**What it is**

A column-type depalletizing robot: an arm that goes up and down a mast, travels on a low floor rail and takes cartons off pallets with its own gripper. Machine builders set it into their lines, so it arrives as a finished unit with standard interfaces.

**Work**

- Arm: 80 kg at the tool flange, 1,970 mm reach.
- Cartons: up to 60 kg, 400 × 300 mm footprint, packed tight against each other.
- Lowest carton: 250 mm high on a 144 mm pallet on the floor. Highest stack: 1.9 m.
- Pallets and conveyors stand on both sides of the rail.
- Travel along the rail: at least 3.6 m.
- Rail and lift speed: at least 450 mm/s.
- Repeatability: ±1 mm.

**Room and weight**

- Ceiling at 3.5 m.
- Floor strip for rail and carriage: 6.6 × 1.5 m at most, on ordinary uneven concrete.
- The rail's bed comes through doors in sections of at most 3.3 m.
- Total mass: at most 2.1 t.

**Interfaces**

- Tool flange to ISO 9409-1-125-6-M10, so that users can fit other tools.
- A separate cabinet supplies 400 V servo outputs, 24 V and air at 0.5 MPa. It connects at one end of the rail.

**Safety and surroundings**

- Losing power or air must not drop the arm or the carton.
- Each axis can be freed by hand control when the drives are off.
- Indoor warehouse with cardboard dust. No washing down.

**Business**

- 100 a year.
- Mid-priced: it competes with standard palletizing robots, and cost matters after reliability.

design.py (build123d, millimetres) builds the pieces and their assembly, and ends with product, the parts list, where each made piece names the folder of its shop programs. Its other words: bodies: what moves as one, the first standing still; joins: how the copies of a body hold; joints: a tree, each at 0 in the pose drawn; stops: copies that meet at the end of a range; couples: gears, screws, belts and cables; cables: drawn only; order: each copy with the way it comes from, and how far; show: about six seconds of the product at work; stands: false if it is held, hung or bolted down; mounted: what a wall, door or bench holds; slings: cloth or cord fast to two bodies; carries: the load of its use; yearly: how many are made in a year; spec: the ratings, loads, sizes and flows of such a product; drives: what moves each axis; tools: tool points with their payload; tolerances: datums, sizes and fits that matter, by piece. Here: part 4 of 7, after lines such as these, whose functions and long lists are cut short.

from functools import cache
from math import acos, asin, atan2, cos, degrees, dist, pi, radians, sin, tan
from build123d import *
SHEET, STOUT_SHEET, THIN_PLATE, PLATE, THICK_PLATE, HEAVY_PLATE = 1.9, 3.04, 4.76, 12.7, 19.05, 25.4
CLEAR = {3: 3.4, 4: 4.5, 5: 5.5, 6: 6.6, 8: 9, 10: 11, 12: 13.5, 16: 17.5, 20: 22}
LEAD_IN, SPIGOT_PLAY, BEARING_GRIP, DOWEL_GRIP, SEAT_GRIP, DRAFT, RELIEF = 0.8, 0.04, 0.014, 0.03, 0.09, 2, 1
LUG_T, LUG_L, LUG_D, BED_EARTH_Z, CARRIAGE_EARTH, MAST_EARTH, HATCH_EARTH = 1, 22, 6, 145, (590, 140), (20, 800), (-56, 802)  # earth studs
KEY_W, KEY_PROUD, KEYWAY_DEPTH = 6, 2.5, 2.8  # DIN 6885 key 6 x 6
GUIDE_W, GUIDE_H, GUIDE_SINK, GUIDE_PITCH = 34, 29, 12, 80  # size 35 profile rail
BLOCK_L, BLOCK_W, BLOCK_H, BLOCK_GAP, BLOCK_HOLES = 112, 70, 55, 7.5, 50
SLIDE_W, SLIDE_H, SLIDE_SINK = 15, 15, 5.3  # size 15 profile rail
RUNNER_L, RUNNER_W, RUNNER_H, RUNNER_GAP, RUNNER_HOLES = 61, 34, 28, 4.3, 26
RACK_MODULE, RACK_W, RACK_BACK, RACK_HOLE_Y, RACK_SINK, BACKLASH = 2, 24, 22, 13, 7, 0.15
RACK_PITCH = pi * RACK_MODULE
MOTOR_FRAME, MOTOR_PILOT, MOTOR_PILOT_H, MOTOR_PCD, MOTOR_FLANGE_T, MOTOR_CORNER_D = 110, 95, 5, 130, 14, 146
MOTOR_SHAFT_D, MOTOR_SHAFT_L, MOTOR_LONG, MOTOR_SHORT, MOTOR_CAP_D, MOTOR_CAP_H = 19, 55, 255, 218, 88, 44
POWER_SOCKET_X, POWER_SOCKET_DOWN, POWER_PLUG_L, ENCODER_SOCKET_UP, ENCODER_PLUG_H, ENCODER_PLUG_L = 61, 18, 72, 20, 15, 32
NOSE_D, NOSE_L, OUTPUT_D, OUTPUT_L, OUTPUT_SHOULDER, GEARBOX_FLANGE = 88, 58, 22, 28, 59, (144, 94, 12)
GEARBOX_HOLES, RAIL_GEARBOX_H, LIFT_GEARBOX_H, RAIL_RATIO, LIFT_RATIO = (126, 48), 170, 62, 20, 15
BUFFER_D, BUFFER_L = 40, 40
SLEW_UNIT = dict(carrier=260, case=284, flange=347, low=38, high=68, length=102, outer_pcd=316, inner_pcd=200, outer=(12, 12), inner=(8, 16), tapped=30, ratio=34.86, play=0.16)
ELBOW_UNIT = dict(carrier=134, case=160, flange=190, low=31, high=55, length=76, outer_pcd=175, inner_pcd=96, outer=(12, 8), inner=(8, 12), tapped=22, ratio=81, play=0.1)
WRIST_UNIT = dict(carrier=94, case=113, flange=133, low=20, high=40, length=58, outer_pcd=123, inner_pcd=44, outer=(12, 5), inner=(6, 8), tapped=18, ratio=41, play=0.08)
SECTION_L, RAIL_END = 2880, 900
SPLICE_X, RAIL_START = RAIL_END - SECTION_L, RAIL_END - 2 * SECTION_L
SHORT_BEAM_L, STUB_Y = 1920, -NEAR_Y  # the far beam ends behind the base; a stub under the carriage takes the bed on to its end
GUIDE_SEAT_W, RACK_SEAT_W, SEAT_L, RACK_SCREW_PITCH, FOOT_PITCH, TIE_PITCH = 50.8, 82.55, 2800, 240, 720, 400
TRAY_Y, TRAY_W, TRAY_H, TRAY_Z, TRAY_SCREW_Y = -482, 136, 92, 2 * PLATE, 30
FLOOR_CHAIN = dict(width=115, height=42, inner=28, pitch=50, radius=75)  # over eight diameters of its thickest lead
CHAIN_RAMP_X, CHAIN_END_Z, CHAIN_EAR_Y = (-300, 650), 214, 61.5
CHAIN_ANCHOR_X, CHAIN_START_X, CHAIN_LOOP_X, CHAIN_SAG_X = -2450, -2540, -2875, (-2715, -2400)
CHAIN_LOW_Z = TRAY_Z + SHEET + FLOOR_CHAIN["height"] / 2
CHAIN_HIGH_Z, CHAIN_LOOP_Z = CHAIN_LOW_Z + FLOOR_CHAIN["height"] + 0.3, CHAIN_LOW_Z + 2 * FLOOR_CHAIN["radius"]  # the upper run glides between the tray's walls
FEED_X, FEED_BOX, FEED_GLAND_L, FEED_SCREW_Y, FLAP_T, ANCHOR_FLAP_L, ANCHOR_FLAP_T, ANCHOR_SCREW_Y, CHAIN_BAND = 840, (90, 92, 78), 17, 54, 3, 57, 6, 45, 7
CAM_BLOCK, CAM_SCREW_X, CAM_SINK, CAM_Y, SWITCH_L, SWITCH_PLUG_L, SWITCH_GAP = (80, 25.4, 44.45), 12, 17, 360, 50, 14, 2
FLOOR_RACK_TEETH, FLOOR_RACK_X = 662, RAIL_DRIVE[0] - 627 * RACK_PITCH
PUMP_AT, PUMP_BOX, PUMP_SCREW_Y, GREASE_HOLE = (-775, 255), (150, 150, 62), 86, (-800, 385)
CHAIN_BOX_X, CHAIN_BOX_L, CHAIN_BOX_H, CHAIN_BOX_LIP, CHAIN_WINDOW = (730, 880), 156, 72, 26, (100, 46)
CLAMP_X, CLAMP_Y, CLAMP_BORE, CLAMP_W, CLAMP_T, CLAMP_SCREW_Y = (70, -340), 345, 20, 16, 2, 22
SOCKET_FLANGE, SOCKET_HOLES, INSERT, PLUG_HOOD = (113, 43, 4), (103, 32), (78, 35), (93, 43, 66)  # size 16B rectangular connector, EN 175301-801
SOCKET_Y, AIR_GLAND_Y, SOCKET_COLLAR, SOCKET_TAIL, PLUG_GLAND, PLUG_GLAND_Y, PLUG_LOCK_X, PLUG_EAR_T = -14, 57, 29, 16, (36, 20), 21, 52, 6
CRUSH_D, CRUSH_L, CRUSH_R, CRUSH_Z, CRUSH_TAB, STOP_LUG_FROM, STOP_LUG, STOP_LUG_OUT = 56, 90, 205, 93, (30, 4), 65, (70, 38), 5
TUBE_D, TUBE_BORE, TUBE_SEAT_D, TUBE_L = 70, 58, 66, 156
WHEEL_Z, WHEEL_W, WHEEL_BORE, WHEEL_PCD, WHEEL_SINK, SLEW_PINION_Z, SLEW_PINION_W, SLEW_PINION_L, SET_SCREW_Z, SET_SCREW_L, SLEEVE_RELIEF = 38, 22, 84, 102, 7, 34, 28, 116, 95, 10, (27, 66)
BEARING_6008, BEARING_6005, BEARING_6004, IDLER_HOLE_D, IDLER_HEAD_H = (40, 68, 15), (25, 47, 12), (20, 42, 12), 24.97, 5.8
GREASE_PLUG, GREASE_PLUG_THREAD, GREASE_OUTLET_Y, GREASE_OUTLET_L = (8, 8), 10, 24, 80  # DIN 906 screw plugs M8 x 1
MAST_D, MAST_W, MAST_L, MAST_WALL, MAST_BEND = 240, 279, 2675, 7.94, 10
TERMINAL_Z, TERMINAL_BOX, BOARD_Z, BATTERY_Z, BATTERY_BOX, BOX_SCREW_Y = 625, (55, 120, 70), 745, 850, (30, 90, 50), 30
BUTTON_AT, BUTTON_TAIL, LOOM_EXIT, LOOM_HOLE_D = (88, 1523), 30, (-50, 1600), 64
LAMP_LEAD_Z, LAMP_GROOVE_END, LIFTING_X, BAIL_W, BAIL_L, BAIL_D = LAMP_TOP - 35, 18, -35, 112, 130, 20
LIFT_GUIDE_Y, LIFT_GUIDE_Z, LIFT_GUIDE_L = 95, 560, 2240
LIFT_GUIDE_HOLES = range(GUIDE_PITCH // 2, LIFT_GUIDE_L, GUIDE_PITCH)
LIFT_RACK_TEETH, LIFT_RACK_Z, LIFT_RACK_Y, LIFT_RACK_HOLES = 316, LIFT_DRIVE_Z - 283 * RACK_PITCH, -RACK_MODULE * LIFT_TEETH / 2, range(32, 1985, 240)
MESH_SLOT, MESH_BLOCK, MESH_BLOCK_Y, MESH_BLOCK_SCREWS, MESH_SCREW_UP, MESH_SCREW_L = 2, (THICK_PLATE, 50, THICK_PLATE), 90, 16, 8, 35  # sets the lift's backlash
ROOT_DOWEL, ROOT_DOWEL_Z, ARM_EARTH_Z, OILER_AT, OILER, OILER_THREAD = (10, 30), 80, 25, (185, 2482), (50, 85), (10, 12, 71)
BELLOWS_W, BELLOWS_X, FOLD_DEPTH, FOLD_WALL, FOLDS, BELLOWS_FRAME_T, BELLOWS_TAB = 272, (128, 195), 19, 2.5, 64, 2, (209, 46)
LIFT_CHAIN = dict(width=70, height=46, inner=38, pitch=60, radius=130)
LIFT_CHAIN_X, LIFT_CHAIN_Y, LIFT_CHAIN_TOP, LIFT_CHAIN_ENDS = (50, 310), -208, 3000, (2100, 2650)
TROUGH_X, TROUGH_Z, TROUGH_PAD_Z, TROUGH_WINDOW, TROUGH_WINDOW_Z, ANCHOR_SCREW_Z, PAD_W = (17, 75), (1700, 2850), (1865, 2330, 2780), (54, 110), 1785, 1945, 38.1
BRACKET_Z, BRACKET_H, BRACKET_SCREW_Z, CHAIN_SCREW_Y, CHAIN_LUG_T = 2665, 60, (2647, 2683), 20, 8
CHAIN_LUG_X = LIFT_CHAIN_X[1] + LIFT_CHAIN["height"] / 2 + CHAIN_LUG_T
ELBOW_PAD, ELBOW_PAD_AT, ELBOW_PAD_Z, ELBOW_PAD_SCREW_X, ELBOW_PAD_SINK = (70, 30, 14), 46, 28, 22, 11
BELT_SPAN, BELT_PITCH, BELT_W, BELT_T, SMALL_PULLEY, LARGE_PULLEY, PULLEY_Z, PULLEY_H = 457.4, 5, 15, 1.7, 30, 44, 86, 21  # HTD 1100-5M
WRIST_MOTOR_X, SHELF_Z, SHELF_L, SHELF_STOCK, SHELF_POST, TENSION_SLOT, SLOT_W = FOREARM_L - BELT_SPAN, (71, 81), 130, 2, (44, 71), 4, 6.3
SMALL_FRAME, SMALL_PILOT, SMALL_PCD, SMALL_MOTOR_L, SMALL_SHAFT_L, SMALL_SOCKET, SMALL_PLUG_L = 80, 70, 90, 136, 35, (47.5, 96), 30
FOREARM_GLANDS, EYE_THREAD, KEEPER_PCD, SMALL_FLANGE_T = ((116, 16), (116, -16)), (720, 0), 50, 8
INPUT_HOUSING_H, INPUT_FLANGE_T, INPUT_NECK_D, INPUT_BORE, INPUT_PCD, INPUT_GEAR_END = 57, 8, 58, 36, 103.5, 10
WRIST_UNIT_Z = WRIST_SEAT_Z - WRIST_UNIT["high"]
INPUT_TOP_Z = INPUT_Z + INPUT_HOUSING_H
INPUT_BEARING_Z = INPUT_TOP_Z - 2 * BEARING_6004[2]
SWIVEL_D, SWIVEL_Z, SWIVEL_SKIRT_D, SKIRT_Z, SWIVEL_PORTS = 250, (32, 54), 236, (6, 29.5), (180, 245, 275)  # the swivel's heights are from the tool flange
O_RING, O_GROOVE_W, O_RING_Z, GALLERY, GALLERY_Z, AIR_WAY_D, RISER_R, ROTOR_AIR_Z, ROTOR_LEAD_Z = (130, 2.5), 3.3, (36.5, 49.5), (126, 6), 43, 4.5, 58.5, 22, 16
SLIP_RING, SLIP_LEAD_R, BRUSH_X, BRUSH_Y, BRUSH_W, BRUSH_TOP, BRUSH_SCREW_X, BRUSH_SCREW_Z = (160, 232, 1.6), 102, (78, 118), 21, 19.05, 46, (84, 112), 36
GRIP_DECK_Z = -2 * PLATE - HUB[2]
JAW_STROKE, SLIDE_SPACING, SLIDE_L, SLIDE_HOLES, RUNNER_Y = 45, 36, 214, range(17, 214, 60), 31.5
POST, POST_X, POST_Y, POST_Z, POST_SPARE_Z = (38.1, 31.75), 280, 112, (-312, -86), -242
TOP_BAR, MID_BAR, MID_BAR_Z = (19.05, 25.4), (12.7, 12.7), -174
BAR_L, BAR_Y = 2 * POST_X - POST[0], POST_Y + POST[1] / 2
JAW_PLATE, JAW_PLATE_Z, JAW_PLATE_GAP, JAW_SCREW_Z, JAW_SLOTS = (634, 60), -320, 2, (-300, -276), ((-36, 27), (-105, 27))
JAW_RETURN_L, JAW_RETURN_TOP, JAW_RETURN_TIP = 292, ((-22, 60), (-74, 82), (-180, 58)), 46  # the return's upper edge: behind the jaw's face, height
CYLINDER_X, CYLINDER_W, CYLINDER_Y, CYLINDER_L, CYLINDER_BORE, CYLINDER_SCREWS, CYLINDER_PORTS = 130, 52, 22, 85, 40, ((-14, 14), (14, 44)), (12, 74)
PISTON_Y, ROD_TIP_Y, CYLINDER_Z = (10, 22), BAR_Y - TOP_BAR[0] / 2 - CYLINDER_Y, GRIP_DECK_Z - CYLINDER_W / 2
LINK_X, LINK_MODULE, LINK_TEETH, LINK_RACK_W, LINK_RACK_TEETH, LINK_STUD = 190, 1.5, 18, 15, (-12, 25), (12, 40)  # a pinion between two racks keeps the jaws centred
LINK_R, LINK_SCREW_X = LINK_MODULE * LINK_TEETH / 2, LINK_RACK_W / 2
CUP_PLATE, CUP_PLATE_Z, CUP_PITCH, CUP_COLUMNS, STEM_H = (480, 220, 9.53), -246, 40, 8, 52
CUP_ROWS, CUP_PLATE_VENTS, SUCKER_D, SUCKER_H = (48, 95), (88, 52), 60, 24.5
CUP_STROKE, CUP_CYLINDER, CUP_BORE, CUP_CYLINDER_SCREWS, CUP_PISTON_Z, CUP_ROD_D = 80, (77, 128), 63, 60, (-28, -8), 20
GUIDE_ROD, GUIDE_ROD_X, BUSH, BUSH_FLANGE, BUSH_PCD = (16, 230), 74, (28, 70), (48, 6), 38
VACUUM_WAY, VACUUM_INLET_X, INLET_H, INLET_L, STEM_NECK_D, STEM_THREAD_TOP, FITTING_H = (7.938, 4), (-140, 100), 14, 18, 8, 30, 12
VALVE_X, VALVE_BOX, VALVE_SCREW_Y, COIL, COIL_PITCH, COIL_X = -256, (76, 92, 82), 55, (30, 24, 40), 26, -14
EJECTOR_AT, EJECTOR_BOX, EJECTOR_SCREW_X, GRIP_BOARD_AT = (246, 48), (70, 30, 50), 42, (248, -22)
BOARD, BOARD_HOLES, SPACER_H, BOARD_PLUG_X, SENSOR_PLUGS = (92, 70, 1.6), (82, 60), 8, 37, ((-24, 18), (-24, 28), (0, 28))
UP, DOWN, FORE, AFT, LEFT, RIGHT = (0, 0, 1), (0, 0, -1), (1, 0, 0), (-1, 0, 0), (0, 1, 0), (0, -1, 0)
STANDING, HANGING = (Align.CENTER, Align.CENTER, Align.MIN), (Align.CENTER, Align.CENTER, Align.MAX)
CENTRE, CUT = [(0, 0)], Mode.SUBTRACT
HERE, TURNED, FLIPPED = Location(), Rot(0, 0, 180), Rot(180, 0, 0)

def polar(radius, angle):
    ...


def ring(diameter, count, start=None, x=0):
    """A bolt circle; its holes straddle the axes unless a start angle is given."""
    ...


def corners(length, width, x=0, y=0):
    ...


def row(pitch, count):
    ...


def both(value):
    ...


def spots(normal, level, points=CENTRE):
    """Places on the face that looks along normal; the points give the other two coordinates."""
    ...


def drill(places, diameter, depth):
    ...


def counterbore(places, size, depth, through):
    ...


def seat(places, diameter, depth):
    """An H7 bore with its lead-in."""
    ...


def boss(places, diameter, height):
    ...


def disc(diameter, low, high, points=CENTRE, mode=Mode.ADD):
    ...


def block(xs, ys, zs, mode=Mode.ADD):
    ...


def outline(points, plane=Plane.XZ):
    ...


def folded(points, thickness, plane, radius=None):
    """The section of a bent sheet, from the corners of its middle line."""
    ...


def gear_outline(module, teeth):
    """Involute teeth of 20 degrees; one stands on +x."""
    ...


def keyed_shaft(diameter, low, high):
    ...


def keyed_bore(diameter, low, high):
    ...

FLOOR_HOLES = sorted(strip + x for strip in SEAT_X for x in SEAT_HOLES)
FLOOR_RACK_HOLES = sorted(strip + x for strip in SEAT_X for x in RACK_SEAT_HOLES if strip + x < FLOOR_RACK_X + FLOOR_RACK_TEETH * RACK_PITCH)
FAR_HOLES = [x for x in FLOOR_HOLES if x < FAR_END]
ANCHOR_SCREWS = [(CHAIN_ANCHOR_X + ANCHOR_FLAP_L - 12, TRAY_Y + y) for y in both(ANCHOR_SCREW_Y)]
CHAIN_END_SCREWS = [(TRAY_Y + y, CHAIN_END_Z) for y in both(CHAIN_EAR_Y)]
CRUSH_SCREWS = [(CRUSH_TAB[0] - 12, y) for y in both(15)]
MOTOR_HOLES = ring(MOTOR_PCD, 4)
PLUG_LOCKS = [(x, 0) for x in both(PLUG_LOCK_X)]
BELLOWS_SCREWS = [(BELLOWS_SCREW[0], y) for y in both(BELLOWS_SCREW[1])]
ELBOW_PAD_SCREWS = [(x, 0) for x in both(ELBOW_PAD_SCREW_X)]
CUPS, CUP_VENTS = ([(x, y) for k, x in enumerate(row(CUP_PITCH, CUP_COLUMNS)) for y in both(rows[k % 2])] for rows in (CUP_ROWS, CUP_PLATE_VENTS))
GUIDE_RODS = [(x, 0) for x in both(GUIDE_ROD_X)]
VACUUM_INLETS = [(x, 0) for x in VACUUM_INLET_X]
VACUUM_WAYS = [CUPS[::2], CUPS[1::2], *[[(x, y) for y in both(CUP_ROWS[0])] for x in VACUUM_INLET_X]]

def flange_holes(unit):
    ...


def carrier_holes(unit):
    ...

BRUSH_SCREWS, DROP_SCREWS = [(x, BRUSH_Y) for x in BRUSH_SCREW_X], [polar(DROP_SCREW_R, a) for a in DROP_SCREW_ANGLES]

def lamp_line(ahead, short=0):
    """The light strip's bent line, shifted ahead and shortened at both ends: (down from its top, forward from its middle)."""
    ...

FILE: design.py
def make_jaw_plate():
    """It grips cartons 260 to 340 wide and up to 520 long, between the posts. Its one long return closes an end of the frame, and slides past the other jaw."""
    (length, height), face = JAW_PLATE, THIN_PLATE / 2
    end, root = length / 2 - face, JAW_RETURN_TOP[0][0]
    with BuildPart() as plate:
        extrude(folded([(face + JAW_PLATE_GAP - end, face), (end, face), (end, root)], THIN_PLATE, Plane.XY, 7), height, dir=UP)
        with BuildSketch(Plane.YZ.offset(end)) as side:
            Polygon((root, 0), *JAW_RETURN_TOP, (-JAW_RETURN_L, JAW_RETURN_TIP), (-JAW_RETURN_L, 0), align=None)
            fillet(side.vertices().filter_by(lambda v: v.X < root and v.Y > 0), 22)
            fillet(side.vertices().group_by(Axis.Y)[0].sort_by(Axis.X)[0], 4)
            with Locations(*JAW_SLOTS):
                SlotOverall(22, 9, mode=CUT)
        extrude(amount=face, both=True)
        drill(spots(LEFT, THIN_PLATE, [(x, z - JAW_PLATE_Z) for x in both(POST_X) for z in JAW_SCREW_Z]), CLEAR[6], THIN_PLATE)
    return plate.part


def pierced_plate(thickness):
    with BuildPart() as plate:
        with BuildSketch():
            RectangleRounded(*CUP_PLATE[:2], 10)
            with Locations(*CUP_VENTS):
                Circle(12, mode=CUT)
        extrude(amount=-thickness)
        drill(spots(UP, 0), CLEAR[10], thickness)
        drill(spots(UP, 0, GUIDE_RODS), CLEAR[8], thickness)
    return plate.part


def make_cup_plate():  # grooves in its underside lead the vacuum from two inlets to every stem
    with BuildPart() as plate:
        add(pierced_plate(CUP_PLATE[2]))
        with BuildSketch(Plane.XY.offset(-CUP_PLATE[2])):
            for way in VACUUM_WAYS:
                for start, end in zip(way, way[1:]):
                    SlotCenterPoint((Vector(start) + end) / 2, end, VACUUM_WAY[0])
        extrude(amount=VACUUM_WAY[1], mode=CUT)
        drill(spots(UP, 0, CUPS), 12, CUP_PLATE[2])  # M12 x 1
        drill(spots(UP, 0, VACUUM_INLETS), 10, CUP_PLATE[2])  # M10 x 1
    return plate.part


def make_groove_cover():  # bedded in flange sealant under the cup plate, and clamped by the cups' collars
    with BuildPart() as cover:
        add(pierced_plate(SHEET))
        drill(spots(UP, 0, CUPS), CLEAR[12], SHEET)
    return cover.part


# ================================================================ bought: fasteners
CAP_HEAD = {3: (5.5, 2.5), 4: (7, 3), 5: (8.5, 4), 6: (10, 5), 8: (13, 6), 10: (16, 8), 12: (18, 10), 16: (24, 14), 20: (30, 17)}  # head, key
BUTTON_HEAD = {3: (5.7, 2), 4: (7.6, 2.5), 5: (9.5, 3), 6: (10.5, 4), 8: (14, 5), 10: (17.5, 6)}


def hexagon(across, z):
    with BuildSketch(Plane.XY.offset(z)) as sketch:
        RegularPolygon(across / 2, 6, major_radius=False)
    return sketch.sketch


@cache
def make_screw(standard, size, length):
    with BuildPart() as screw:
        disc(size, -length, 0)
        if standard == "ISO4762":
            disc(CAP_HEAD[size][0], 0, size)
            extrude(hexagon(CAP_HEAD[size][1], size), -0.55 * size, mode=CUT)
        elif standard == "ISO7380":
            head, key = BUTTON_HEAD[size]
            revolve(outline([(0, 0), (head / 2, 0), (head / 2, 0.08 * size), (0.45 * head, 0.22 * size), (0.2 * head + 0.2, 0.55 * size), (0, 0.55 * size)]), Axis.Z)
            extrude(hexagon(key, 0.55 * size), -0.33 * size, mode=CUT)
        elif standard == "ISO4017":
            extrude(hexagon(1.5 * size, 0), 0.625 * size)
        elif standard == "ISO4026":
            extrude(hexagon(size / 2, 0), -size / 2, mode=CUT)
        else:
            disc(8, 0, 3.4)
    return screw.part


def make_ring(bore, outside, height):
    """Washers, sleeves and seals; without a bore, a dowel."""
    with BuildPart() as part:
        disc(outside, 0, height)
        if bore:
            disc(bore, 0, height, mode=CUT)
    return part.part


def make_inner_ring(bearing):
    bore, outside, width = bearing
    return make_ring(bore, bore + 0.32 * (outside - bore), width)


def make_outer_ring(bearing):
    bore, outside, width = bearing
    return make_ring(bore + 0.32 * (outside - bore) + 0.1, outside, width)


def ball_track(bearing, play=0, mode=Mode.ADD):
    bore, outside, width = bearing
    with Locations((0, 0, width / 2)):
        Torus((bore + outside) / 4, width / 4 + play, mode=mode)


def make_pinion_inner_ring():
    with BuildPart() as race:
        add(make_inner_ring(BEARING_6008))
        ball_track(BEARING_6008)
    return race.part


def make_pinion_outer_ring():
    with BuildPart() as race:
        add(make_outer_ring(BEARING_6008))
        ball_track(BEARING_6008, 0.05, CUT)
    return race.part


def make_anchor():
    with BuildPart() as anchor:
        disc(16, -PLATE, 22)
        disc(30, 0, 3)
        extrude(hexagon(24, 3), 14)
    return anchor.part


def make_hoist_ring():
    """Its closed bail lies folded down on the mast's top."""
    with BuildPart() as hoist:
        revolve(outline([(0, -24), (10, -24), (10, 0), (31, 0), (31, 26), (21, 26), (21, 36), (31, 36), (31, 54), (28, 57), (0, 57)]), Axis.Z)
        extrude(hexagon(17, 57), -12, mode=CUT)
        with BuildSketch(Plane.XY.offset(BAIL_D / 2 + 3), mode=Mode.PRIVATE) as bail:
            RectangleRounded(BAIL_W - BAIL_D, BAIL_L - BAIL_D, 40, align=(Align.CENTER, Align.MAX))
        with BuildSketch(Plane.YZ):
            with Locations((0, BAIL_D / 2 + 3)):
                Circle(BAIL_D / 2)
        sweep(path=bail.sketch.wire())
    return hoist.part


def make_nut(size, across, height):
    with BuildPart() as nut:
        extrude(hexagon(across, 0), height)
        drill(spots(UP, height), size, height)
    return nut.part


def make_earth_lug():
    with BuildPart() as lug:
        disc(12, 0, LUG_T)
        block((0, LUG_L), both(LUG_D / 2), (0, LUG_T))
        boss(spots(AFT, LUG_L, [(0, LUG_D / 2 + LUG_T / 2)]), LUG_D, LUG_L / 2)
        drill(spots(UP, LUG_T), CLEAR[6], LUG_T)
    return lug.part


def make_spacer():
    with BuildPart() as spacer:
        extrude(hexagon(5.5, 0), SPACER_H)
        disc(3, -6, 0)
        drill(spots(UP, SPACER_H), 3, 6)
    return spacer.part


def make_buffer():
    with BuildPart() as buffer:
        disc(BUFFER_D, 0, BUFFER_L)
        fillet(buffer.edges().group_by(Axis.Z)[-1], 3)
        disc(10, -12, 0)
    return buffer.part


def make_slew_buffer():
    """Its bracket hangs on the lug's upper edge, which is the y axis, and lies against the lug's drafted face."""
    (reach, thickness), slope = CRUSH_TAB, CRUSH_D * tan(radians(DRAFT))
    with BuildPart() as buffer:
        boss(spots(AFT, -thickness, [(0, -CRUSH_D / 2)]), CRUSH_D - 0.2, CRUSH_L - thickness)
        fillet(buffer.edges().group_by(Axis.X)[0], 3)
        extrude(outline([(0, 0), (reach, 0), (reach, thickness), (-thickness - 2, thickness), (-thickness - 2, -CRUSH_D), (-slope, -CRUSH_D)]), CRUSH_D / 2, both=True)
        drill(spots(UP, thickness, CRUSH_SCREWS), CLEAR[6], thickness)
    return buffer.part


def make_elbow_pad():
    with BuildPart() as pad:
        Box(*ELBOW_PAD, align=STANDING)
        counterbore(spots(UP, ELBOW_PAD[2], ELBOW_PAD_SCREWS), 5, ELBOW_PAD_SINK, ELBOW_PAD[2])
    return pad.part


# ================================================================ bought: guides and racks
def guide_section(width, height, play=0):
    side = [(width / 2 + play, 0), (width / 2 + play, 0.3 * height + play), (0.36 * width + play, 0.45 * height + play), (0.36 * width + play, 0.6 * height - play),
            (width / 2 + play, 0.75 * height - play), (width / 2 + play, height + play)]
    return outline(side + [(-y, z) for y, z in side[::-1]], Plane.YZ)


def profile_rail(width, height, span, holes, size, sink):
    with BuildPart() as rail:
        extrude(Pos(span[0], 0, 0) * guide_section(width, height), span[1] - span[0], dir=FORE)
        counterbore(spots(UP, height, [(x, 0) for x in holes]), size, sink, height)
    return rail.part


def ball_block(rail, length, width, height, gap, holes, size, depth):
    with BuildPart() as runner:
        block(both(0.36 * length), both(width / 2), (gap, height))
        block(both(length / 2), both(width / 2 - 1), (gap, 0.86 * height))  # end caps and wipers
        extrude(guide_section(*rail, 0.03), length, both=True, mode=CUT)
        drill(spots(UP, height, corners(holes, holes)), size, depth)
    return runner.part


def make_floor_guide():  # two lengths, butted away from the bed's splice, as one
    return profile_rail(GUIDE_W, GUIDE_H, both(SEAT_L), [x - SPLICE_X for x in FLOOR_HOLES], 8, GUIDE_SINK)


def make_far_guide():  # two lengths as one
    return profile_rail(GUIDE_W, GUIDE_H, (-SEAT_L, SHORT_BEAM_L), [x - SPLICE_X for x in FAR_HOLES], 8, GUIDE_SINK)


def make_lift_guide():
    return profile_rail(GUIDE_W, GUIDE_H, (0, LIFT_GUIDE_L), LIFT_GUIDE_HOLES, 8, GUIDE_SINK)


def make_guide_block():
    return ball_block((GUIDE_W, GUIDE_H), BLOCK_L, BLOCK_W, BLOCK_H, BLOCK_GAP, BLOCK_HOLES, 8, 13)


def make_jaw_guide():
    return profile_rail(SLIDE_W, SLIDE_H, (0, SLIDE_L), SLIDE_HOLES, 4, SLIDE_SINK)


def make_jaw_block():
    return ball_block((SLIDE_W, SLIDE_H), RUNNER_L, RUNNER_W, RUNNER_H, RUNNER_GAP, RUNNER_HOLES, 4, 7)


def rack(teeth, holes):
    """Its pitch line is the x axis; it starts in a gap, and its teeth point to -y."""
    flank, root = tan(radians(20)), 1.25 * RACK_MODULE
    tooth = [(RACK_PITCH / 4 - root * flank, root), (RACK_PITCH / 4 + RACK_MODULE * flank, -RACK_MODULE)]
    tooth += [(RACK_PITCH - x, y) for x, y in tooth[::-1]]
    length = teeth * RACK_PITCH
    with BuildPart() as bar:
        block((0, length), (root + 1, RACK_BACK), (0, RACK_W))
        counterbore(spots(UP, RACK_W, [(x, RACK_HOLE_Y) for x in holes]), 6, RACK_SINK, RACK_W)
        points = [(0, root + 1), (0, root), *[(k * RACK_PITCH + x, y) for k in range(teeth) for x, y in tooth], (length, root), (length, root + 1)]
        extrude(Face(Wire.make_polygon(points)), RACK_W, dir=UP)
    return bar.part


def make_floor_rack():  # three butted lengths as one
    return rack(FLOOR_RACK_TEETH, [x - FLOOR_RACK_X for x in FLOOR_RACK_HOLES])


def make_lift_rack():
    return rack(LIFT_RACK_TEETH, LIFT_RACK_HOLES)


def make_bellows(length):
    """A folding cover round the rack and both guides, open toward the mast, with a frame at each end."""
    pitch, half, (back, front) = (length - 2 * BELLOWS_FRAME_T) / FOLDS, BELLOWS_W / 2, BELLOWS_X
    creases = [(0, 0), *[(FOLD_DEPTH * (k % 2), BELLOWS_FRAME_T + k * pitch / 2) for k in range(2 * FOLDS + 1)], (0, length)]

    def section(sunk, z):
        side = [(front - sunk, half - sunk), (back, half - sunk), (back, half - sunk - FOLD_WALL), (front - sunk - FOLD_WALL, half - sunk - FOLD_WALL)]
        return Face(Wire.make_polygon([(x, y, z) for x, y in side] + [(x, -y, z) for x, y in side[::-1]]))
    with BuildPart() as bellows:
        loft([section(*crease) for crease in creases], ruled=True)
        for z in (0, length - BELLOWS_FRAME_T):
            block((front - 1, BELLOWS_TAB[0]), both(BELLOWS_TAB[1] / 2), (z, z + BELLOWS_FRAME_T))
        drill(spots(UP, length, BELLOWS_SCREWS), CLEAR[4], length)
    return bellows.part


# ================================================================ bought: motors, gearboxes and reducers
def motor_section(grow=0):
    """The corners are relieved for the flange screws."""
    with BuildSketch() as section:
        Rectangle(MOTOR_FRAME + 2 * grow, MOTOR_FRAME + 2 * grow)
        with Locations(*corners(MOTOR_FRAME, MOTOR_FRAME)):
            RectangleRounded(36 - 2 * grow, 36 - 2 * grow, 9 - grow, mode=CUT)
    return section.sketch


def rotor_stack(length, core, play=0):
    """Journal, magnet core, brake disc and encoder disc."""
    disc(20 + play / 10, -MOTOR_PILOT_H - play, length - 20 + play)
    for diameter, low, high in ((core, 0.1 * length, 0.55 * length), (core + 12, 0.66 * length, 0.69 * length), (0.7 * core, length - 24, length - 22)):
        disc(diameter + 2 * play, low - play, high + play)


def power_socket(length):
    return spots(FORE, POWER_SOCKET_X, [(0, length - POWER_SOCKET_DOWN)])[0]


def encoder_socket(length, clock=0):
    return Rot(0, 0, clock) * spots(RIGHT, -MOTOR_CAP_D / 2, [(0, length + ENCODER_SOCKET_UP)])[0]


@cache
def make_servo_case(length, clock=0):
    """Flange face on z = 0; stator, brake and encoder cap follow upward. The cap can be turned by quarters."""
    with BuildPart() as case:
        disc(MOTOR_CAP_D, length, length + MOTOR_CAP_H)
        fillet(case.edges().group_by(Axis.Z)[-1], 9)
        extrude(motor_section(-1), length)
        for low, high in ((0, 32), (34, length - 78), (length - 76, length)):
            extrude(Pos(0, 0, low) * motor_section(), high - low)
        with BuildSketch():
            Rectangle(MOTOR_FRAME, MOTOR_FRAME)
            Circle(MOTOR_CORNER_D / 2, mode=Mode.INTERSECT)
        extrude(amount=MOTOR_FLANGE_T)
        disc(MOTOR_PILOT - SPIGOT_PLAY, -MOTOR_PILOT_H, 0)
        drill(spots(UP, MOTOR_FLANGE_T, MOTOR_HOLES), CLEAR[8], MOTOR_FLANGE_T)
        block((-MOTOR_FRAME / 2 - 1, 0), both(17), (100, 138))  # rating plate
        boss(spots(AFT, -MOTOR_FRAME / 2, [(0, length - 36)]), 38, 3)  # brake terminal cover
        with Locations(power_socket(length), encoder_socket(length, clock)):
            Box(28, 28, 8, align=HANGING)
        boss([power_socket(length)], 23, 12)
        boss([encoder_socket(length, clock)], 17, 6)
        with BuildPart(mode=CUT):
            rotor_stack(length + MOTOR_CAP_H, 58, 0.5)
    return case.part


def make_servo_rotor(length):
    with BuildPart() as rotor:
        rotor_stack(length + MOTOR_CAP_H, 58)
        keyed_shaft(MOTOR_SHAFT_D, -MOTOR_SHAFT_L, -MOTOR_PILOT_H)
        drill(spots(DOWN, -MOTOR_SHAFT_L), 6, 16)
    return rotor.part


WRIST_SOCKETS = [Rot(0, 0, turn) * Pos(SMALL_SOCKET[0], 0, SMALL_SOCKET[1]) * FLIPPED for turn in (0, 90)]  # power and brake, encoder; both under the cup


def make_wrist_motor():
    with BuildPart() as case:
        with BuildSketch():
            Rectangle(SMALL_FRAME, SMALL_FRAME)
            Circle(52, mode=Mode.INTERSECT)
        extrude(amount=SMALL_MOTOR_L - 24)
        disc(72, 0, SMALL_MOTOR_L)
        with Locations(*spots(UP, SMALL_FLANGE_T, corners(SMALL_FRAME, SMALL_FRAME))):
            Box(32, 32, SMALL_MOTOR_L, align=STANDING, mode=CUT)  # room for the nuts
        disc(SMALL_PILOT, -3, 0)
        with Locations(*[socket * Pos(7.5, 0) for socket in WRIST_SOCKETS]):
            Box(SMALL_SOCKET[0] / 2, 16, 14, align=(Align.MAX, Align.CENTER, Align.MAX))
        boss(WRIST_SOCKETS, 12, 8)
        drill(spots(DOWN, 0, ring(SMALL_PCD, 4)), CLEAR[6], SMALL_FLANGE_T)
        with BuildPart(mode=CUT):
            rotor_stack(SMALL_MOTOR_L, 42, 0.5)
    return case.part


def make_wrist_rotor():
    with BuildPart() as rotor:
        rotor_stack(SMALL_MOTOR_L, 42)
        disc(24, SHELF_Z[0] - PULLEY_Z, -MOTOR_PILOT_H)
        keyed_shaft(MOTOR_SHAFT_D, -SMALL_SHAFT_L, SHELF_Z[0] - PULLEY_Z)
        drill(spots(DOWN, -SMALL_SHAFT_L), 6, 16)
    return rotor.part


def make_power_plug():
    with BuildPart() as plug:
        revolve(outline([(0, 12.5), (11.5, 12.5), (11.5, 0), (14, 0), (14, 22), (12.5, 24), (12.5, 56), (10, 60), (9, POWER_PLUG_L), (0, POWER_PLUG_L)]), Axis.Z)
    return plug.part


def make_wrist_plug():
    with BuildPart() as plug:
        revolve(outline([(0, 8.5), (6, 8.5), (6, 0), (7, 0), (7, 22), (6, SMALL_PLUG_L), (0, SMALL_PLUG_L)]), Axis.Z)
    return plug.part


def make_encoder_plug():
    with BuildPart() as plug:
        disc(22, 0, ENCODER_PLUG_H + 9)
        fillet(plug.edges().group_by(Axis.Z)[-1], 1.5)
        boss(spots(FORE, 0, [(0, ENCODER_PLUG_H)]), 14, ENCODER_PLUG_L)
        drill(spots(DOWN, 0), 17, 6.5)
    return plug.part


def gearbox_output(play=0):
    disc(30 + play / 10, -OUTPUT_SHOULDER, -35)
    disc(70 + 2 * play, -35 - play, -12 + play)  # planet carrier


def gearbox_input(height, play=0):
    disc(16 + 2 * play, -11.5 - play, height - MOTOR_SHAFT_L)  # sun shaft
    disc(40 + play / 10, height - MOTOR_SHAFT_L - 4 - play, height - 10 + play)  # clamp hub


def make_gearbox_case(height):
    """Mounting face on z = 0, motor face at the given height."""
    with BuildPart() as case:
        disc(NOSE_D - SPIGOT_PLAY, -NOSE_L, 0)
        chamfer(case.edges().group_by(Axis.Z)[0], 1)
        with BuildSketch():
            RectangleRounded(*GEARBOX_FLANGE[:2], 10)
        extrude(amount=GEARBOX_FLANGE[2])
        disc(NOSE_D - 2, 0, height)
        with BuildSketch(Plane.XY.offset(height)):
            RectangleRounded(MOTOR_FRAME, MOTOR_FRAME, 10)
        extrude(amount=-MOTOR_FLANGE_T)
        drill(spots(UP, height), MOTOR_PILOT, MOTOR_PILOT_H + 1)
        drill(spots(UP, height), 30, 12)
        drill(spots(UP, height, MOTOR_HOLES), 8, MOTOR_FLANGE_T)
        with BuildSketch():
            with Locations(*corners(*GEARBOX_HOLES)):
                SlotCenterToCenter(MESH_SLOT, CLEAR[8])
        extrude(amount=GEARBOX_FLANGE[2], mode=CUT)
        with BuildPart(mode=CUT):
            gearbox_output(0.5)
            gearbox_input(height, 0.5)
    return case.part


def make_gearbox_output():
    with BuildPart() as output:
        gearbox_output()
        keyed_shaft(OUTPUT_D, -OUTPUT_SHOULDER - OUTPUT_L, -OUTPUT_SHOULDER)
        drill(spots(DOWN, -OUTPUT_SHOULDER - OUTPUT_L), 8, 19)
    return output.part


def make_gearbox_input(height):
    with BuildPart() as hub:
        gearbox_input(height)
        keyed_bore(MOTOR_SHAFT_D, height - MOTOR_SHAFT_L - 1, height)
    return hub.part


def reducer_carrier(unit, play=0):
    disc(unit["carrier"] - unit["play"] + play, 0, unit["length"] - (0 if play else 3))
    disc(unit["carrier"] + 6 + play, unit["low"] - play / 2, unit["high"] + play / 2)
    if not play:
        drill(spots(DOWN, 0, carrier_holes(unit)), unit["inner"][1], unit["tapped"])


def reducer_case(unit):
    with BuildPart() as case:
        disc(unit["case"] - unit["play"], 8, unit["length"])
        chamfer(case.edges().filter_by(GeomType.CIRCLE), LEAD_IN)
        disc(unit["flange"], unit["low"], unit["high"])
        drill(spots(UP, unit["high"], flange_holes(unit)), CLEAR[unit["outer"][1]], unit["high"] - unit["low"])
        with BuildPart(mode=CUT):
            reducer_carrier(unit, 0.1)
    return case.part


def make_slew_case():
    return reducer_case(SLEW_UNIT)


def make_slew_carrier():
    with BuildPart() as carrier:
        reducer_carrier(SLEW_UNIT)
        drill(spots(DOWN, 0), TUBE_D + 5, SLEW_UNIT["length"])
        disc(116.1, 69.9, SLEW_UNIT["length"], mode=CUT)
        disc(124.1, 74.9, 85.1, mode=CUT)
    return carrier.part


def make_slew_input():
    top = SLEW_UNIT["high"] + WHEEL_Z
    with BuildPart() as tube:
        disc(116, 70, top)
        disc(124, 75, 85)
        disc(WHEEL_BORE - SPIGOT_PLAY, top, top + 8)
        disc(TUBE_D + 5, 0, top + 8, mode=CUT)
        drill(spots(UP, top, ring(WHEEL_PCD, 6)), 6, 14)
    return tube.part


def make_elbow_case():
    return reducer_case(ELBOW_UNIT)


def make_elbow_carrier():
    with BuildPart() as carrier:
        reducer_carrier(ELBOW_UNIT)
        disc(33, 14, ELBOW_UNIT["length"], mode=CUT)
        drill(spots(DOWN, 0), GREASE_PLUG[0], 14)  # grease outlet
    return carrier.part


def make_elbow_input():
    """The input gear, on the motor's shaft."""
    with BuildPart() as gear:
        disc(32, -MOTOR_SHAFT_L - INPUT_GEAR_END, -12)
        keyed_bore(MOTOR_SHAFT_D, -MOTOR_SHAFT_L, 0)
        drill(spots(UP, 0), CLEAR[6], 2 * MOTOR_SHAFT_L)
    return gear.part


def make_wrist_case():
    with BuildPart() as case:
        add(reducer_case(WRIST_UNIT))
        drill(spots(UP, WRIST_UNIT["length"], ring(INPUT_PCD, 4)), 4, 11)
    return case.part


def make_wrist_carrier():
    with BuildPart() as carrier:
        reducer_carrier(WRIST_UNIT)
        disc(21, 24, WRIST_UNIT["length"], mode=CUT)
    return carrier.part


def make_shaft_key(width=KEY_W):
    with BuildPart() as key:
        with BuildSketch(Plane((MOTOR_SHAFT_D / 2 + KEY_PROUD, 0, PULLEY_Z + 8), UP, FORE)):
            SlotOverall(18, width)
        extrude(amount=-KEY_W)
    return key.part


def make_wrist_input():
    """The input gear with its long shaft; z as in the forearm."""
    with BuildPart() as shaft:
        disc(BEARING_6004[0], WRIST_UNIT_Z + 26, INPUT_TOP_Z)
        disc(26, INPUT_BEARING_Z - 5, INPUT_BEARING_Z)
        disc(MOTOR_SHAFT_D - 0.02, INPUT_TOP_Z, PULLEY_Z + PULLEY_H - 1)
        add(make_shaft_key(KEY_W - 0.02), mode=CUT)  # P9 keyway
        drill(spots(UP, PULLEY_Z + PULLEY_H - 1), 6, 16)
    return shaft.part


def pulley_radius(teeth):
    """Over the teeth: the pitch line of a 5M belt lies 0.57 further out."""
    return teeth * BELT_PITCH / (2 * pi) - 0.57


def make_pulley(teeth, hub):
    """The one with a hub has no upper flange, so that the belt slides on."""
    radius = pulley_radius(teeth)
    with BuildPart() as pulley:
        with BuildSketch():
            Circle(radius)
            with PolarLocations(radius - 0.55, teeth):
                Circle(1.6, mode=CUT)
        extrude(amount=PULLEY_H)
        for z in [0] if hub else [0, PULLEY_H - 2]:
            disc(2 * radius + 6, z, z + 2)
        if hub:
            disc(26, -hub, 0)
        keyed_bore(MOTOR_SHAFT_D, -hub, PULLEY_H)
    return pulley.part


def belt_loop(grow):
    small, large = pulley_radius(SMALL_PULLEY) + grow, pulley_radius(LARGE_PULLEY) + grow
    angle = degrees(acos((small - large) / BELT_SPAN))
    (a, b), (c, d) = polar(small, angle), polar(large, angle)
    with BuildSketch() as loop:
        with BuildLine():
            ThreePointArc((a, b), (-small, 0), (a, -b))
            Line((a, -b), (BELT_SPAN + c, -d))
            ThreePointArc((BELT_SPAN + c, -d), (BELT_SPAN + large, 0), (BELT_SPAN + c, d))
            Line((BELT_SPAN + c, d), (a, b))
        make_face()
    return loop.sketch


def make_wrist_belt():
    with BuildPart() as belt:
        extrude(belt_loop(BELT_T), BELT_W / 2, both=True)
        extrude(belt_loop(0.02), BELT_W / 2, both=True, mode=CUT)
    return belt.part


def make_o_ring():
    with BuildPart() as seal:
        Torus(sum(O_RING) / 2, O_RING[1] / 2)
    return seal.part


def make_brush_block():
    with BuildPart() as brushes:
        block(BRUSH_X, [BRUSH_Y + y for y in both(9)], (SWIVEL_Z[0] + 0.5, BRUSH_TOP))
        block((BRUSH_X[0], BRUSH_X[1] - 6), (BRUSH_Y + 4, BRUSH_Y + 8), (SKIRT_Z[1] + SLIP_RING[2] + 0.05, BRUSH_TOP))  # the row of wire brushes
        drill(spots(UP, BRUSH_SCREW_Z, BRUSH_SCREWS), 6.5, 10)
        drill(spots(UP, BRUSH_TOP, BRUSH_SCREWS), CLEAR[3], BRUSH_TOP)
    return brushes.part


# ================================================================ bought: energy chains
def energy_chain(path, width, height, inner, pitch, radius, parting=(0, 0), keep=Mode.INTERSECT):
    """Side bands and crossbars along a path of (x, z) corners; a hole marks each link. It keeps or loses what lies ahead of and above the parting."""
    with BuildLine() as line:
        FilletPolyline(*path, radius=radius - 0.01)
    middle = line.wire()
    count = round(middle.length / pitch)
    links = [Location(middle @ t, degrees(atan2((middle % t).Y, (middle % t).X))) for t in ((k + 0.5) / count for k in range(count))]
    side = -1 if keep == CUT else 1
    within = lambda places, margin: [p for p in places if side * min(p.position.X - parting[0], p.position.Y - parting[1]) > margin]
    with BuildSketch(Plane.XZ.offset(width / 2 - CHAIN_BAND), Plane.XZ.offset(-width / 2)) as bands:
        add(folded(path, height, Plane.XY, radius - 0.01 - height / 2))
        with Locations(parting):
            Rectangle(2 * SECTION_L, 2 * MAST_L, align=Align.MIN, mode=keep)
        with Locations(*within(links, height / 4)):
            Circle(height / 5, mode=CUT)
    with BuildSketch(Plane.XZ.offset(width / 2 - CHAIN_BAND / 2)) as bars:
        with Locations(*within([link * Pos(0, y) for link in links for y in both(inner / 2 + 1.2)], 4)):
            Rectangle(0.6 * pitch, 2.4)
    solids = [Solid.extrude(face, (0, length, 0)) for sketch, length in ((bands, -CHAIN_BAND), (bars, width - CHAIN_BAND)) for face in sketch.sketch.faces()]
    return solids[0].fuse(*solids[1:])


FLOOR_CHAIN_PATH = [(CHAIN_START_X, CHAIN_LOW_Z), (CHAIN_LOOP_X, CHAIN_LOW_Z), (CHAIN_LOOP_X, CHAIN_LOOP_Z), (CHAIN_SAG_X[0], CHAIN_LOOP_Z), (CHAIN_SAG_X[1], CHAIN_HIGH_Z),
                    (CHAIN_RAMP_X[0], CHAIN_HIGH_Z), (CHAIN_RAMP_X[1], CHAIN_END_Z), (CHAIN_BOX_X[0], CHAIN_END_Z)]
LIFT_CHAIN_PATH = [(LIFT_CHAIN_X[0], LIFT_CHAIN_ENDS[0]), (LIFT_CHAIN_X[0], LIFT_CHAIN_TOP), (LIFT_CHAIN_X[1], LIFT_CHAIN_TOP), (LIFT_CHAIN_X[1], LIFT_CHAIN_ENDS[1])]

CHAIN_PARTING = (SPLICE_X, CHAIN_HIGH_Z + FLOOR_CHAIN["height"] / 2 + 1.5)


def make_floor_chain_anchor():
    floor, half = TRAY_Z + SHEET, FLOOR_CHAIN["width"] / 2
    ends = CHAIN_START_X - FLOOR_CHAIN["pitch"], CHAIN_ANCHOR_X + ANCHOR_FLAP_L
    with BuildPart() as anchor:
        block(ends, both(half + 4), (floor, floor + FLOOR_CHAIN["height"]))
        block(ends, both(half + 0.3), (floor, TRAY_Z + TRAY_H), CUT)
        block((CHAIN_ANCHOR_X, ends[1]), both(half + 4), (floor, floor + ANCHOR_FLAP_T))
        drill(spots(DOWN, floor, [(x, y - TRAY_Y) for x, y in ANCHOR_SCREWS]), CLEAR[4], ANCHOR_FLAP_T)
    return anchor.part


def make_floor_chain_run():
    with BuildPart() as chain:
        add(energy_chain(FLOOR_CHAIN_PATH, **FLOOR_CHAIN, parting=CHAIN_PARTING, keep=CUT))
    return chain.part


def make_floor_chain_end():
    ears = spots(FORE, CHAIN_BOX_X[0], [(y - TRAY_Y, z) for y, z in CHAIN_END_SCREWS])
    with BuildPart() as chain:
        with Locations(*ears):
            Box(16, 22, 14, align=HANGING)
        drill(ears, 5, 14)
        add(energy_chain(FLOOR_CHAIN_PATH, **FLOOR_CHAIN, parting=(CHAIN_PARTING[0], CHAIN_PARTING[1] + 0.5)))
    return chain.part


def make_lift_chain():
    with BuildPart() as chain:
        block((CHAIN_LUG_X - CHAIN_LUG_T - 3, CHAIN_LUG_X), both(LIFT_CHAIN["width"] / 2), (LIFT_CHAIN_ENDS[1], 2 * BRACKET_Z - LIFT_CHAIN_ENDS[1]))
        drill(spots(FORE, CHAIN_LUG_X, [(y, BRACKET_Z) for y in both(CHAIN_SCREW_Y)]), 5, CHAIN_LUG_T)
        add(energy_chain(LIFT_CHAIN_PATH, **LIFT_CHAIN))
    return chain.part


def make_lift_chain_anchor():
    half, back = LIFT_CHAIN["width"] / 2, TROUGH_X[0] + SHEET
    with BuildPart() as anchor:
        block((back, TROUGH_X[1]), both(half + 4), (ANCHOR_SCREW_Z - 45, LIFT_CHAIN_ENDS[0] + LIFT_CHAIN["pitch"]))
        block((LIFT_CHAIN_X[0] - LIFT_CHAIN["height"] / 2 - 0.5, TROUGH_X[1]), both(half + 0.5), TROUGH_Z, CUT)
        drill(spots(AFT, back, [(y, ANCHOR_SCREW_Z) for y in both(CHAIN_SCREW_Y)]), 5, 10)
    return anchor.part


# ================================================================ bought: electrics and pneumatics
def make_switch():
    """Its sensing face lies on z = 0."""
    with BuildPart() as switch:
        disc(12, 0, SWITCH_L)
        disc(9, SWITCH_L, SWITCH_L + SWITCH_PLUG_L)
    return switch.part


def make_gland(thread, bore, length):
    with BuildPart() as gland:
        disc(thread + 4, 5, length)
        fillet(gland.edges().group_by(Axis.Z)[-1], 2.5)
        extrude(hexagon(thread + 5, 0), 5)
        disc(thread, -8, 0)
        disc(bore, -8, length, mode=CUT)
    return gland.part


def make_grommet(hole, shank):
    with BuildPart() as grommet:
        disc(hole + 12, 0, 3)
        disc(hole, -shank, 0)
        seat(spots(UP, 3), hole - 6, shank + 3)
    return grommet.part


def make_bulkhead_socket():
    with BuildPart() as socket:
        for size, low, high in ((INSERT, -SOCKET_TAIL, SOCKET_COLLAR + 12), (SOCKET_FLANGE, 0, SOCKET_FLANGE[2]), (PLUG_HOOD, 0, SOCKET_COLLAR)):
            with BuildSketch(Plane.XY.offset(low)):
                RectangleRounded(*size[:2], 4)
            extrude(amount=high - low)
        block(both(PLUG_LOCK_X + 5), both(6), (0, SOCKET_COLLAR))
        drill(spots(UP, SOCKET_COLLAR, PLUG_LOCKS), 5, 12)
        drill(spots(UP, SOCKET_FLANGE[2], corners(*SOCKET_HOLES)), CLEAR[4], SOCKET_FLANGE[2])
    return socket.part


def make_base_plug():
    """A hood with screw locking; one gland takes the four power leads, the other the five signal leads."""
    with BuildPart() as plug:
        with BuildSketch():
            RectangleRounded(*PLUG_HOOD[:2], 4)
        extrude(amount=PLUG_HOOD[2])
        chamfer(plug.edges().group_by(Axis.Z)[-1], 2)
        block(both(PLUG_LOCK_X + 5), both(6), (0, PLUG_EAR_T))
        boss(spots(UP, PLUG_HOOD[2], [(x, 0) for x in both(PLUG_GLAND_Y)]), *PLUG_GLAND)
        with BuildSketch():
            RectangleRounded(INSERT[0] + 0.2, INSERT[1] + 0.2, 4)
        extrude(amount=12.5, mode=CUT)
        drill(spots(UP, PLUG_EAR_T, PLUG_LOCKS), CLEAR[5], PLUG_EAR_T)
    return plug.part


def make_brake_button():
    with BuildPart() as button:
        disc(13, 4, 12)
        fillet(button.edges().group_by(Axis.Z)[-1], 2)
        disc(19, 0, 4)
        disc(12, -BUTTON_TAIL, 0)
    return button.part


def make_brake_selector():
    with BuildPart() as selector:
        disc(24, 0, 8)
        block(both(12), both(3), (8, 20))
        disc(12, -BUTTON_TAIL, 0)
    return selector.part


def make_grease_nipple():
    with BuildPart() as nipple:
        revolve(outline([(1.5, -10), (5, -10), (5, 0), (8, 0), (8, 26), (4, 30), (4, 34), (8, 35), (8, 38), (1.5, 40)]), Axis.Z)
        with BuildSketch():
            add(hexagon(19, 0))
            Circle(1.5, mode=CUT)
        extrude(amount=14)
    return nipple.part


def make_grease_plug():
    with BuildPart() as plug:
        disc(GREASE_PLUG[0], -GREASE_PLUG[1], 0)
        extrude(hexagon(4, 0), -4, mode=CUT)
    return plug.part


def make_air_fitting(bore, length):
    """A push-in fitting; without a bore, a blanking plug."""
    with BuildPart() as fitting:
        extrude(hexagon(13, 0), 5)
        disc(12, 0, length)
        disc(10, -7, 0)
        if bore:
            disc(bore, -7, length, mode=CUT)
    return fitting.part


def hatch_box(size):
    """Its back lies on x = 0, with two M4 threads."""
    Box(*size, align=(Align.MIN, Align.CENTER, Align.CENTER))
    drill(spots(AFT, 0, [(y, 0) for y in both(BOX_SCREW_Y)]), 4, 10)


def make_terminal_block():
    with BuildPart() as terminals:
        hatch_box(TERMINAL_BOX)
        with Locations(*[(TERMINAL_BOX[0], y, TERMINAL_BOX[2] / 2) for y in row(10, 11)]):
            Box(70, 1.5, 16, mode=CUT)
    return terminals.part


def make_battery_box():
    with BuildPart() as battery:
        hatch_box(BATTERY_BOX)
        fillet(battery.edges().group_by(Axis.X)[-1], 3)
    return battery.part


def make_led_strip():
    with BuildPart() as strip:
        extrude(outline(lamp_line(-6, 22) + lamp_line(6, 22)[::-1], Plane.XY), 3, dir=DOWN)
    return strip.part


def footed_box(size, holes, screw):
    """A housing on a thin foot that reaches out to its two screws."""
    with BuildPart() as housing:
        with BuildSketch():
            RectangleRounded(*size[:2], size[1] / 10)
        extrude(amount=size[2])
        fillet(housing.edges().group_by(Axis.Z)[-1], size[1] / 20)
        with BuildSketch():
            SlotCenterPoint((0, 0), holes[0], 3.5 * screw)
        extrude(amount=FLAP_T)
        drill(spots(UP, FLAP_T, holes), CLEAR[screw], FLAP_T)
    return housing.part


def make_feed_socket():
    """A size 16B rectangular socket for the robot, and three round ones for the rail drive and the air; a multiple gland at its back grips the leads."""
    face = FEED_BOX[0] / 2
    with BuildPart() as feed:
        add(footed_box(FEED_BOX, [(0, y) for y in both(FEED_SCREW_Y)], 4))
        block((face, face + 12), both(INSERT[0] / 2), (5, 5 + INSERT[1]))
        block((-face - FEED_GLAND_L, -face), both(FEED_BOX[1] / 2), (2, 42))
        boss(spots(FORE, face - 2, [(y, FEED_BOX[2] - 20) for y in row(29, 3)]), 23, 14)
    return feed.part


def make_cable_clamp():
    """A saddle over a bundle that runs along x."""
    with BuildPart() as clamp:
        Box(CLAMP_W, 2 * CLAMP_SCREW_Y + CLAMP_W, CLAMP_T, align=STANDING)
        for grow, mode in ((CLAMP_T, Mode.ADD), (0, CUT)):
            with BuildSketch(Plane.YZ):
                SlotCenterToCenter(CLAMP_BORE, CLAMP_BORE + 2 * grow, rotation=90)
                split(bisect_by=Plane.ZX)
            extrude(amount=CLAMP_W / 2, both=True, mode=mode)
        drill(spots(UP, CLAMP_T, [(0, y) for y in both(CLAMP_SCREW_Y)]), CLEAR[6], CLAMP_T)
    return clamp.part


def make_grease_pump():
    with BuildPart() as pump:
        disc(96, 0, PUMP_BOX[2] + 36)
        fillet(pump.edges().group_by(Axis.Z)[-1], 12)
        add(footed_box(PUMP_BOX, [(0, y) for y in both(PUMP_SCREW_Y)], 6))
    return pump.part


def make_rack_oiler():
    with BuildPart() as oiler:
        disc(OILER[0], 10, OILER[1])
        fillet(oiler.edges().filter_by(GeomType.CIRCLE), 8)
        extrude(hexagon(17, 0), 10)
        disc(10, -8, 0)
    return oiler.part


def make_valve_terminal():
    with BuildPart() as valves:
        add(footed_box(VALVE_BOX, [(0, y) for y in both(VALVE_SCREW_Y)], 4))
        boss(spots(UP, VALVE_BOX[2], [(COIL_X, y) for y in row(COIL_PITCH, 3)]), 8, 20)
    return valves.part


def make_valve_coil():
    with BuildPart() as coil:
        Box(*COIL, align=STANDING)
        fillet(coil.edges().filter_by(Axis.Z), 5)
        drill(spots(DOWN, 0), 8, 24)
    return coil.part


def make_ejector():
    return footed_box(EJECTOR_BOX, [(x, 0) for x in both(EJECTOR_SCREW_X)], 4)


def make_cylinder_body():
    """Along y, from its rear face."""
    with BuildPart() as body:
        with BuildSketch(Plane.XZ):
            RectangleRounded(CYLINDER_W, CYLINDER_W, 4)
        extrude(amount=-CYLINDER_L)
        drill(spots(RIGHT, PISTON_Y[0]), CYLINDER_BORE, PISTON_Y[1] - PISTON_Y[0] + JAW_STROKE)
        drill(spots(LEFT, CYLINDER_L), 16.1, CYLINDER_L / 2)
        drill(spots(UP, CYLINDER_W / 2, CYLINDER_SCREWS), 5, 9)
        boss(spots(DOWN, -CYLINDER_W / 2, [(0, y) for y in CYLINDER_PORTS]), 12, FITTING_H)  # tee fittings
    return body.part


def make_cylinder_rod():
    with BuildPart() as rod:
        boss(spots(LEFT, PISTON_Y[0]), CYLINDER_BORE - 0.1, PISTON_Y[1] - PISTON_Y[0])
        boss(spots(LEFT, PISTON_Y[1]), 16, ROD_TIP_Y - PISTON_Y[1])
        drill(spots(LEFT, ROD_TIP_Y), 8, 14)
    return rod.part


def make_link_rack():
    """Its pitch line is the y axis, with a gap at the origin; it ends on the top bar."""
    pitch, flank, root, end = pi * LINK_MODULE, tan(radians(20)), 1.25 * LINK_MODULE, BAR_Y - TOP_BAR[0] / 2
    gap = [(root, pitch / 4 - root * flank), (-root, pitch / 4 + root * flank)]
    with BuildPart() as bar:
        block((-LINK_MODULE, LINK_RACK_W - LINK_MODULE), (LINK_RACK_TEETH[0] * pitch, end), both(LINK_RACK_W / 2))
        with BuildSketch():
            with Locations(*[(0, k * pitch) for k in range(*LINK_RACK_TEETH)]):
                Polygon(*gap, *[(x, -y) for x, y in gap[::-1]], align=None)
        extrude(amount=LINK_RACK_W, both=True, mode=CUT)
        drill(spots(LEFT, end, [(LINK_SCREW_X, 0)]), 6, 14)
    return bar.part


def make_link_pinion():
    with BuildPart() as pinion:
        extrude(gear_outline(LINK_MODULE, LINK_TEETH), 24)
        disc(20, 0, LINK_STUD[1] - 0.4)
        drill(spots(DOWN, 0), LINK_STUD[0] + 0.05, LINK_STUD[1])
    return pinion.part


def make_link_stud():
    with BuildPart() as stud:
        revolve(outline([(0, -PLATE), (5, -PLATE), (5, 0), (LINK_STUD[0] / 2, 0), (LINK_STUD[0] / 2, LINK_STUD[1]), (9, LINK_STUD[1]), (9, LINK_STUD[1] + 9), (0, LINK_STUD[1] + 9)]), Axis.Z)
        extrude(hexagon(6, LINK_STUD[1] + 9), -5, mode=CUT)
    return stud.part


def make_cup_cylinder():
    """Hangs from z = 0."""
    width, length = CUP_CYLINDER
    with BuildPart() as body:
        with BuildSketch():
            RectangleRounded(width, width, 9)
        extrude(amount=-length)
        disc(CUP_BORE, CUP_PISTON_Z[0] - CUP_STROKE, CUP_PISTON_Z[1], mode=CUT)
        drill(spots(DOWN, -length), CUP_ROD_D + 0.1, length / 2)
        drill(spots(UP, 0, corners(CUP_CYLINDER_SCREWS, CUP_CYLINDER_SCREWS)), CLEAR[6], length)
    return body.part


def make_cup_piston():
    with BuildPart() as rod:
        disc(CUP_BORE - 0.1, *CUP_PISTON_Z)
        disc(CUP_ROD_D, CUP_PLATE_Z - GRIP_DECK_Z, CUP_PISTON_Z[0])
        drill(spots(DOWN, CUP_PLATE_Z - GRIP_DECK_Z), 10, 18)
    return rod.part


def make_guide_rod():
    with BuildPart() as rod:
        disc(GUIDE_ROD[0], 0, GUIDE_ROD[1])
        chamfer(rod.edges().group_by(Axis.Z)[-1], LEAD_IN)
        drill(spots(DOWN, 0), 8, 18)
    return rod.part


def make_rod_bush():
    with BuildPart() as bush:
        for diameter, height in (BUSH, BUSH_FLANGE):
            disc(diameter, 0, height)
        drill(spots(DOWN, 0), GUIDE_ROD[0] + 0.06, BUSH[1])
        drill(spots(DOWN, 0, ring(BUSH_PCD, 4)), CLEAR[4], BUSH_FLANGE[1])
    return bush.part


def make_suction_cup():
    """A bellows cup on a sprung stem, with a flow valve that shuts it when it is not covered. Its sealing collar bears at z = 0; the cross hole in its neck opens into the plate's groove."""
    top, lip, neck = SHEET + CUP_PLATE[2] + STEM_H, SUCKER_D / 2, SHEET + VACUUM_WAY[1]
    with BuildPart() as cup:
        revolve(outline([(0, neck), (1.5, neck), (1.5, -16), (lip - 3, -SUCKER_H), (lip, -SUCKER_H), (19, -18), (lip - 3, -13), (9, -8), (9, 0), (STEM_NECK_D / 2, 0),
                         (STEM_NECK_D / 2, neck), (6, neck), (6, STEM_THREAD_TOP), (3.5, STEM_THREAD_TOP), (3.5, top - 18), (5.5, top - 18), (5.5, top), (0, top)]), Axis.Z)
        drill(spots(LEFT, STEM_NECK_D, [(0, neck - VACUUM_WAY[1] / 2)]), 2.5, 2 * STEM_NECK_D)
    return cup.part


def make_vacuum_inlet():
    """A swivel elbow; its push-in mouth looks along x."""
    with BuildPart() as elbow:
        extrude(hexagon(13, 0), 5)
        disc(12.5, 0, INLET_H + 7)
        disc(10, -6, 0)
        boss(spots(FORE, 0, [(0, INLET_H)]), 12, INLET_L)
        disc(7, -6, INLET_H + 4, mode=CUT)
        drill(spots(FORE, INLET_L, [(0, INLET_H)]), 6, INLET_L)
    return elbow.part
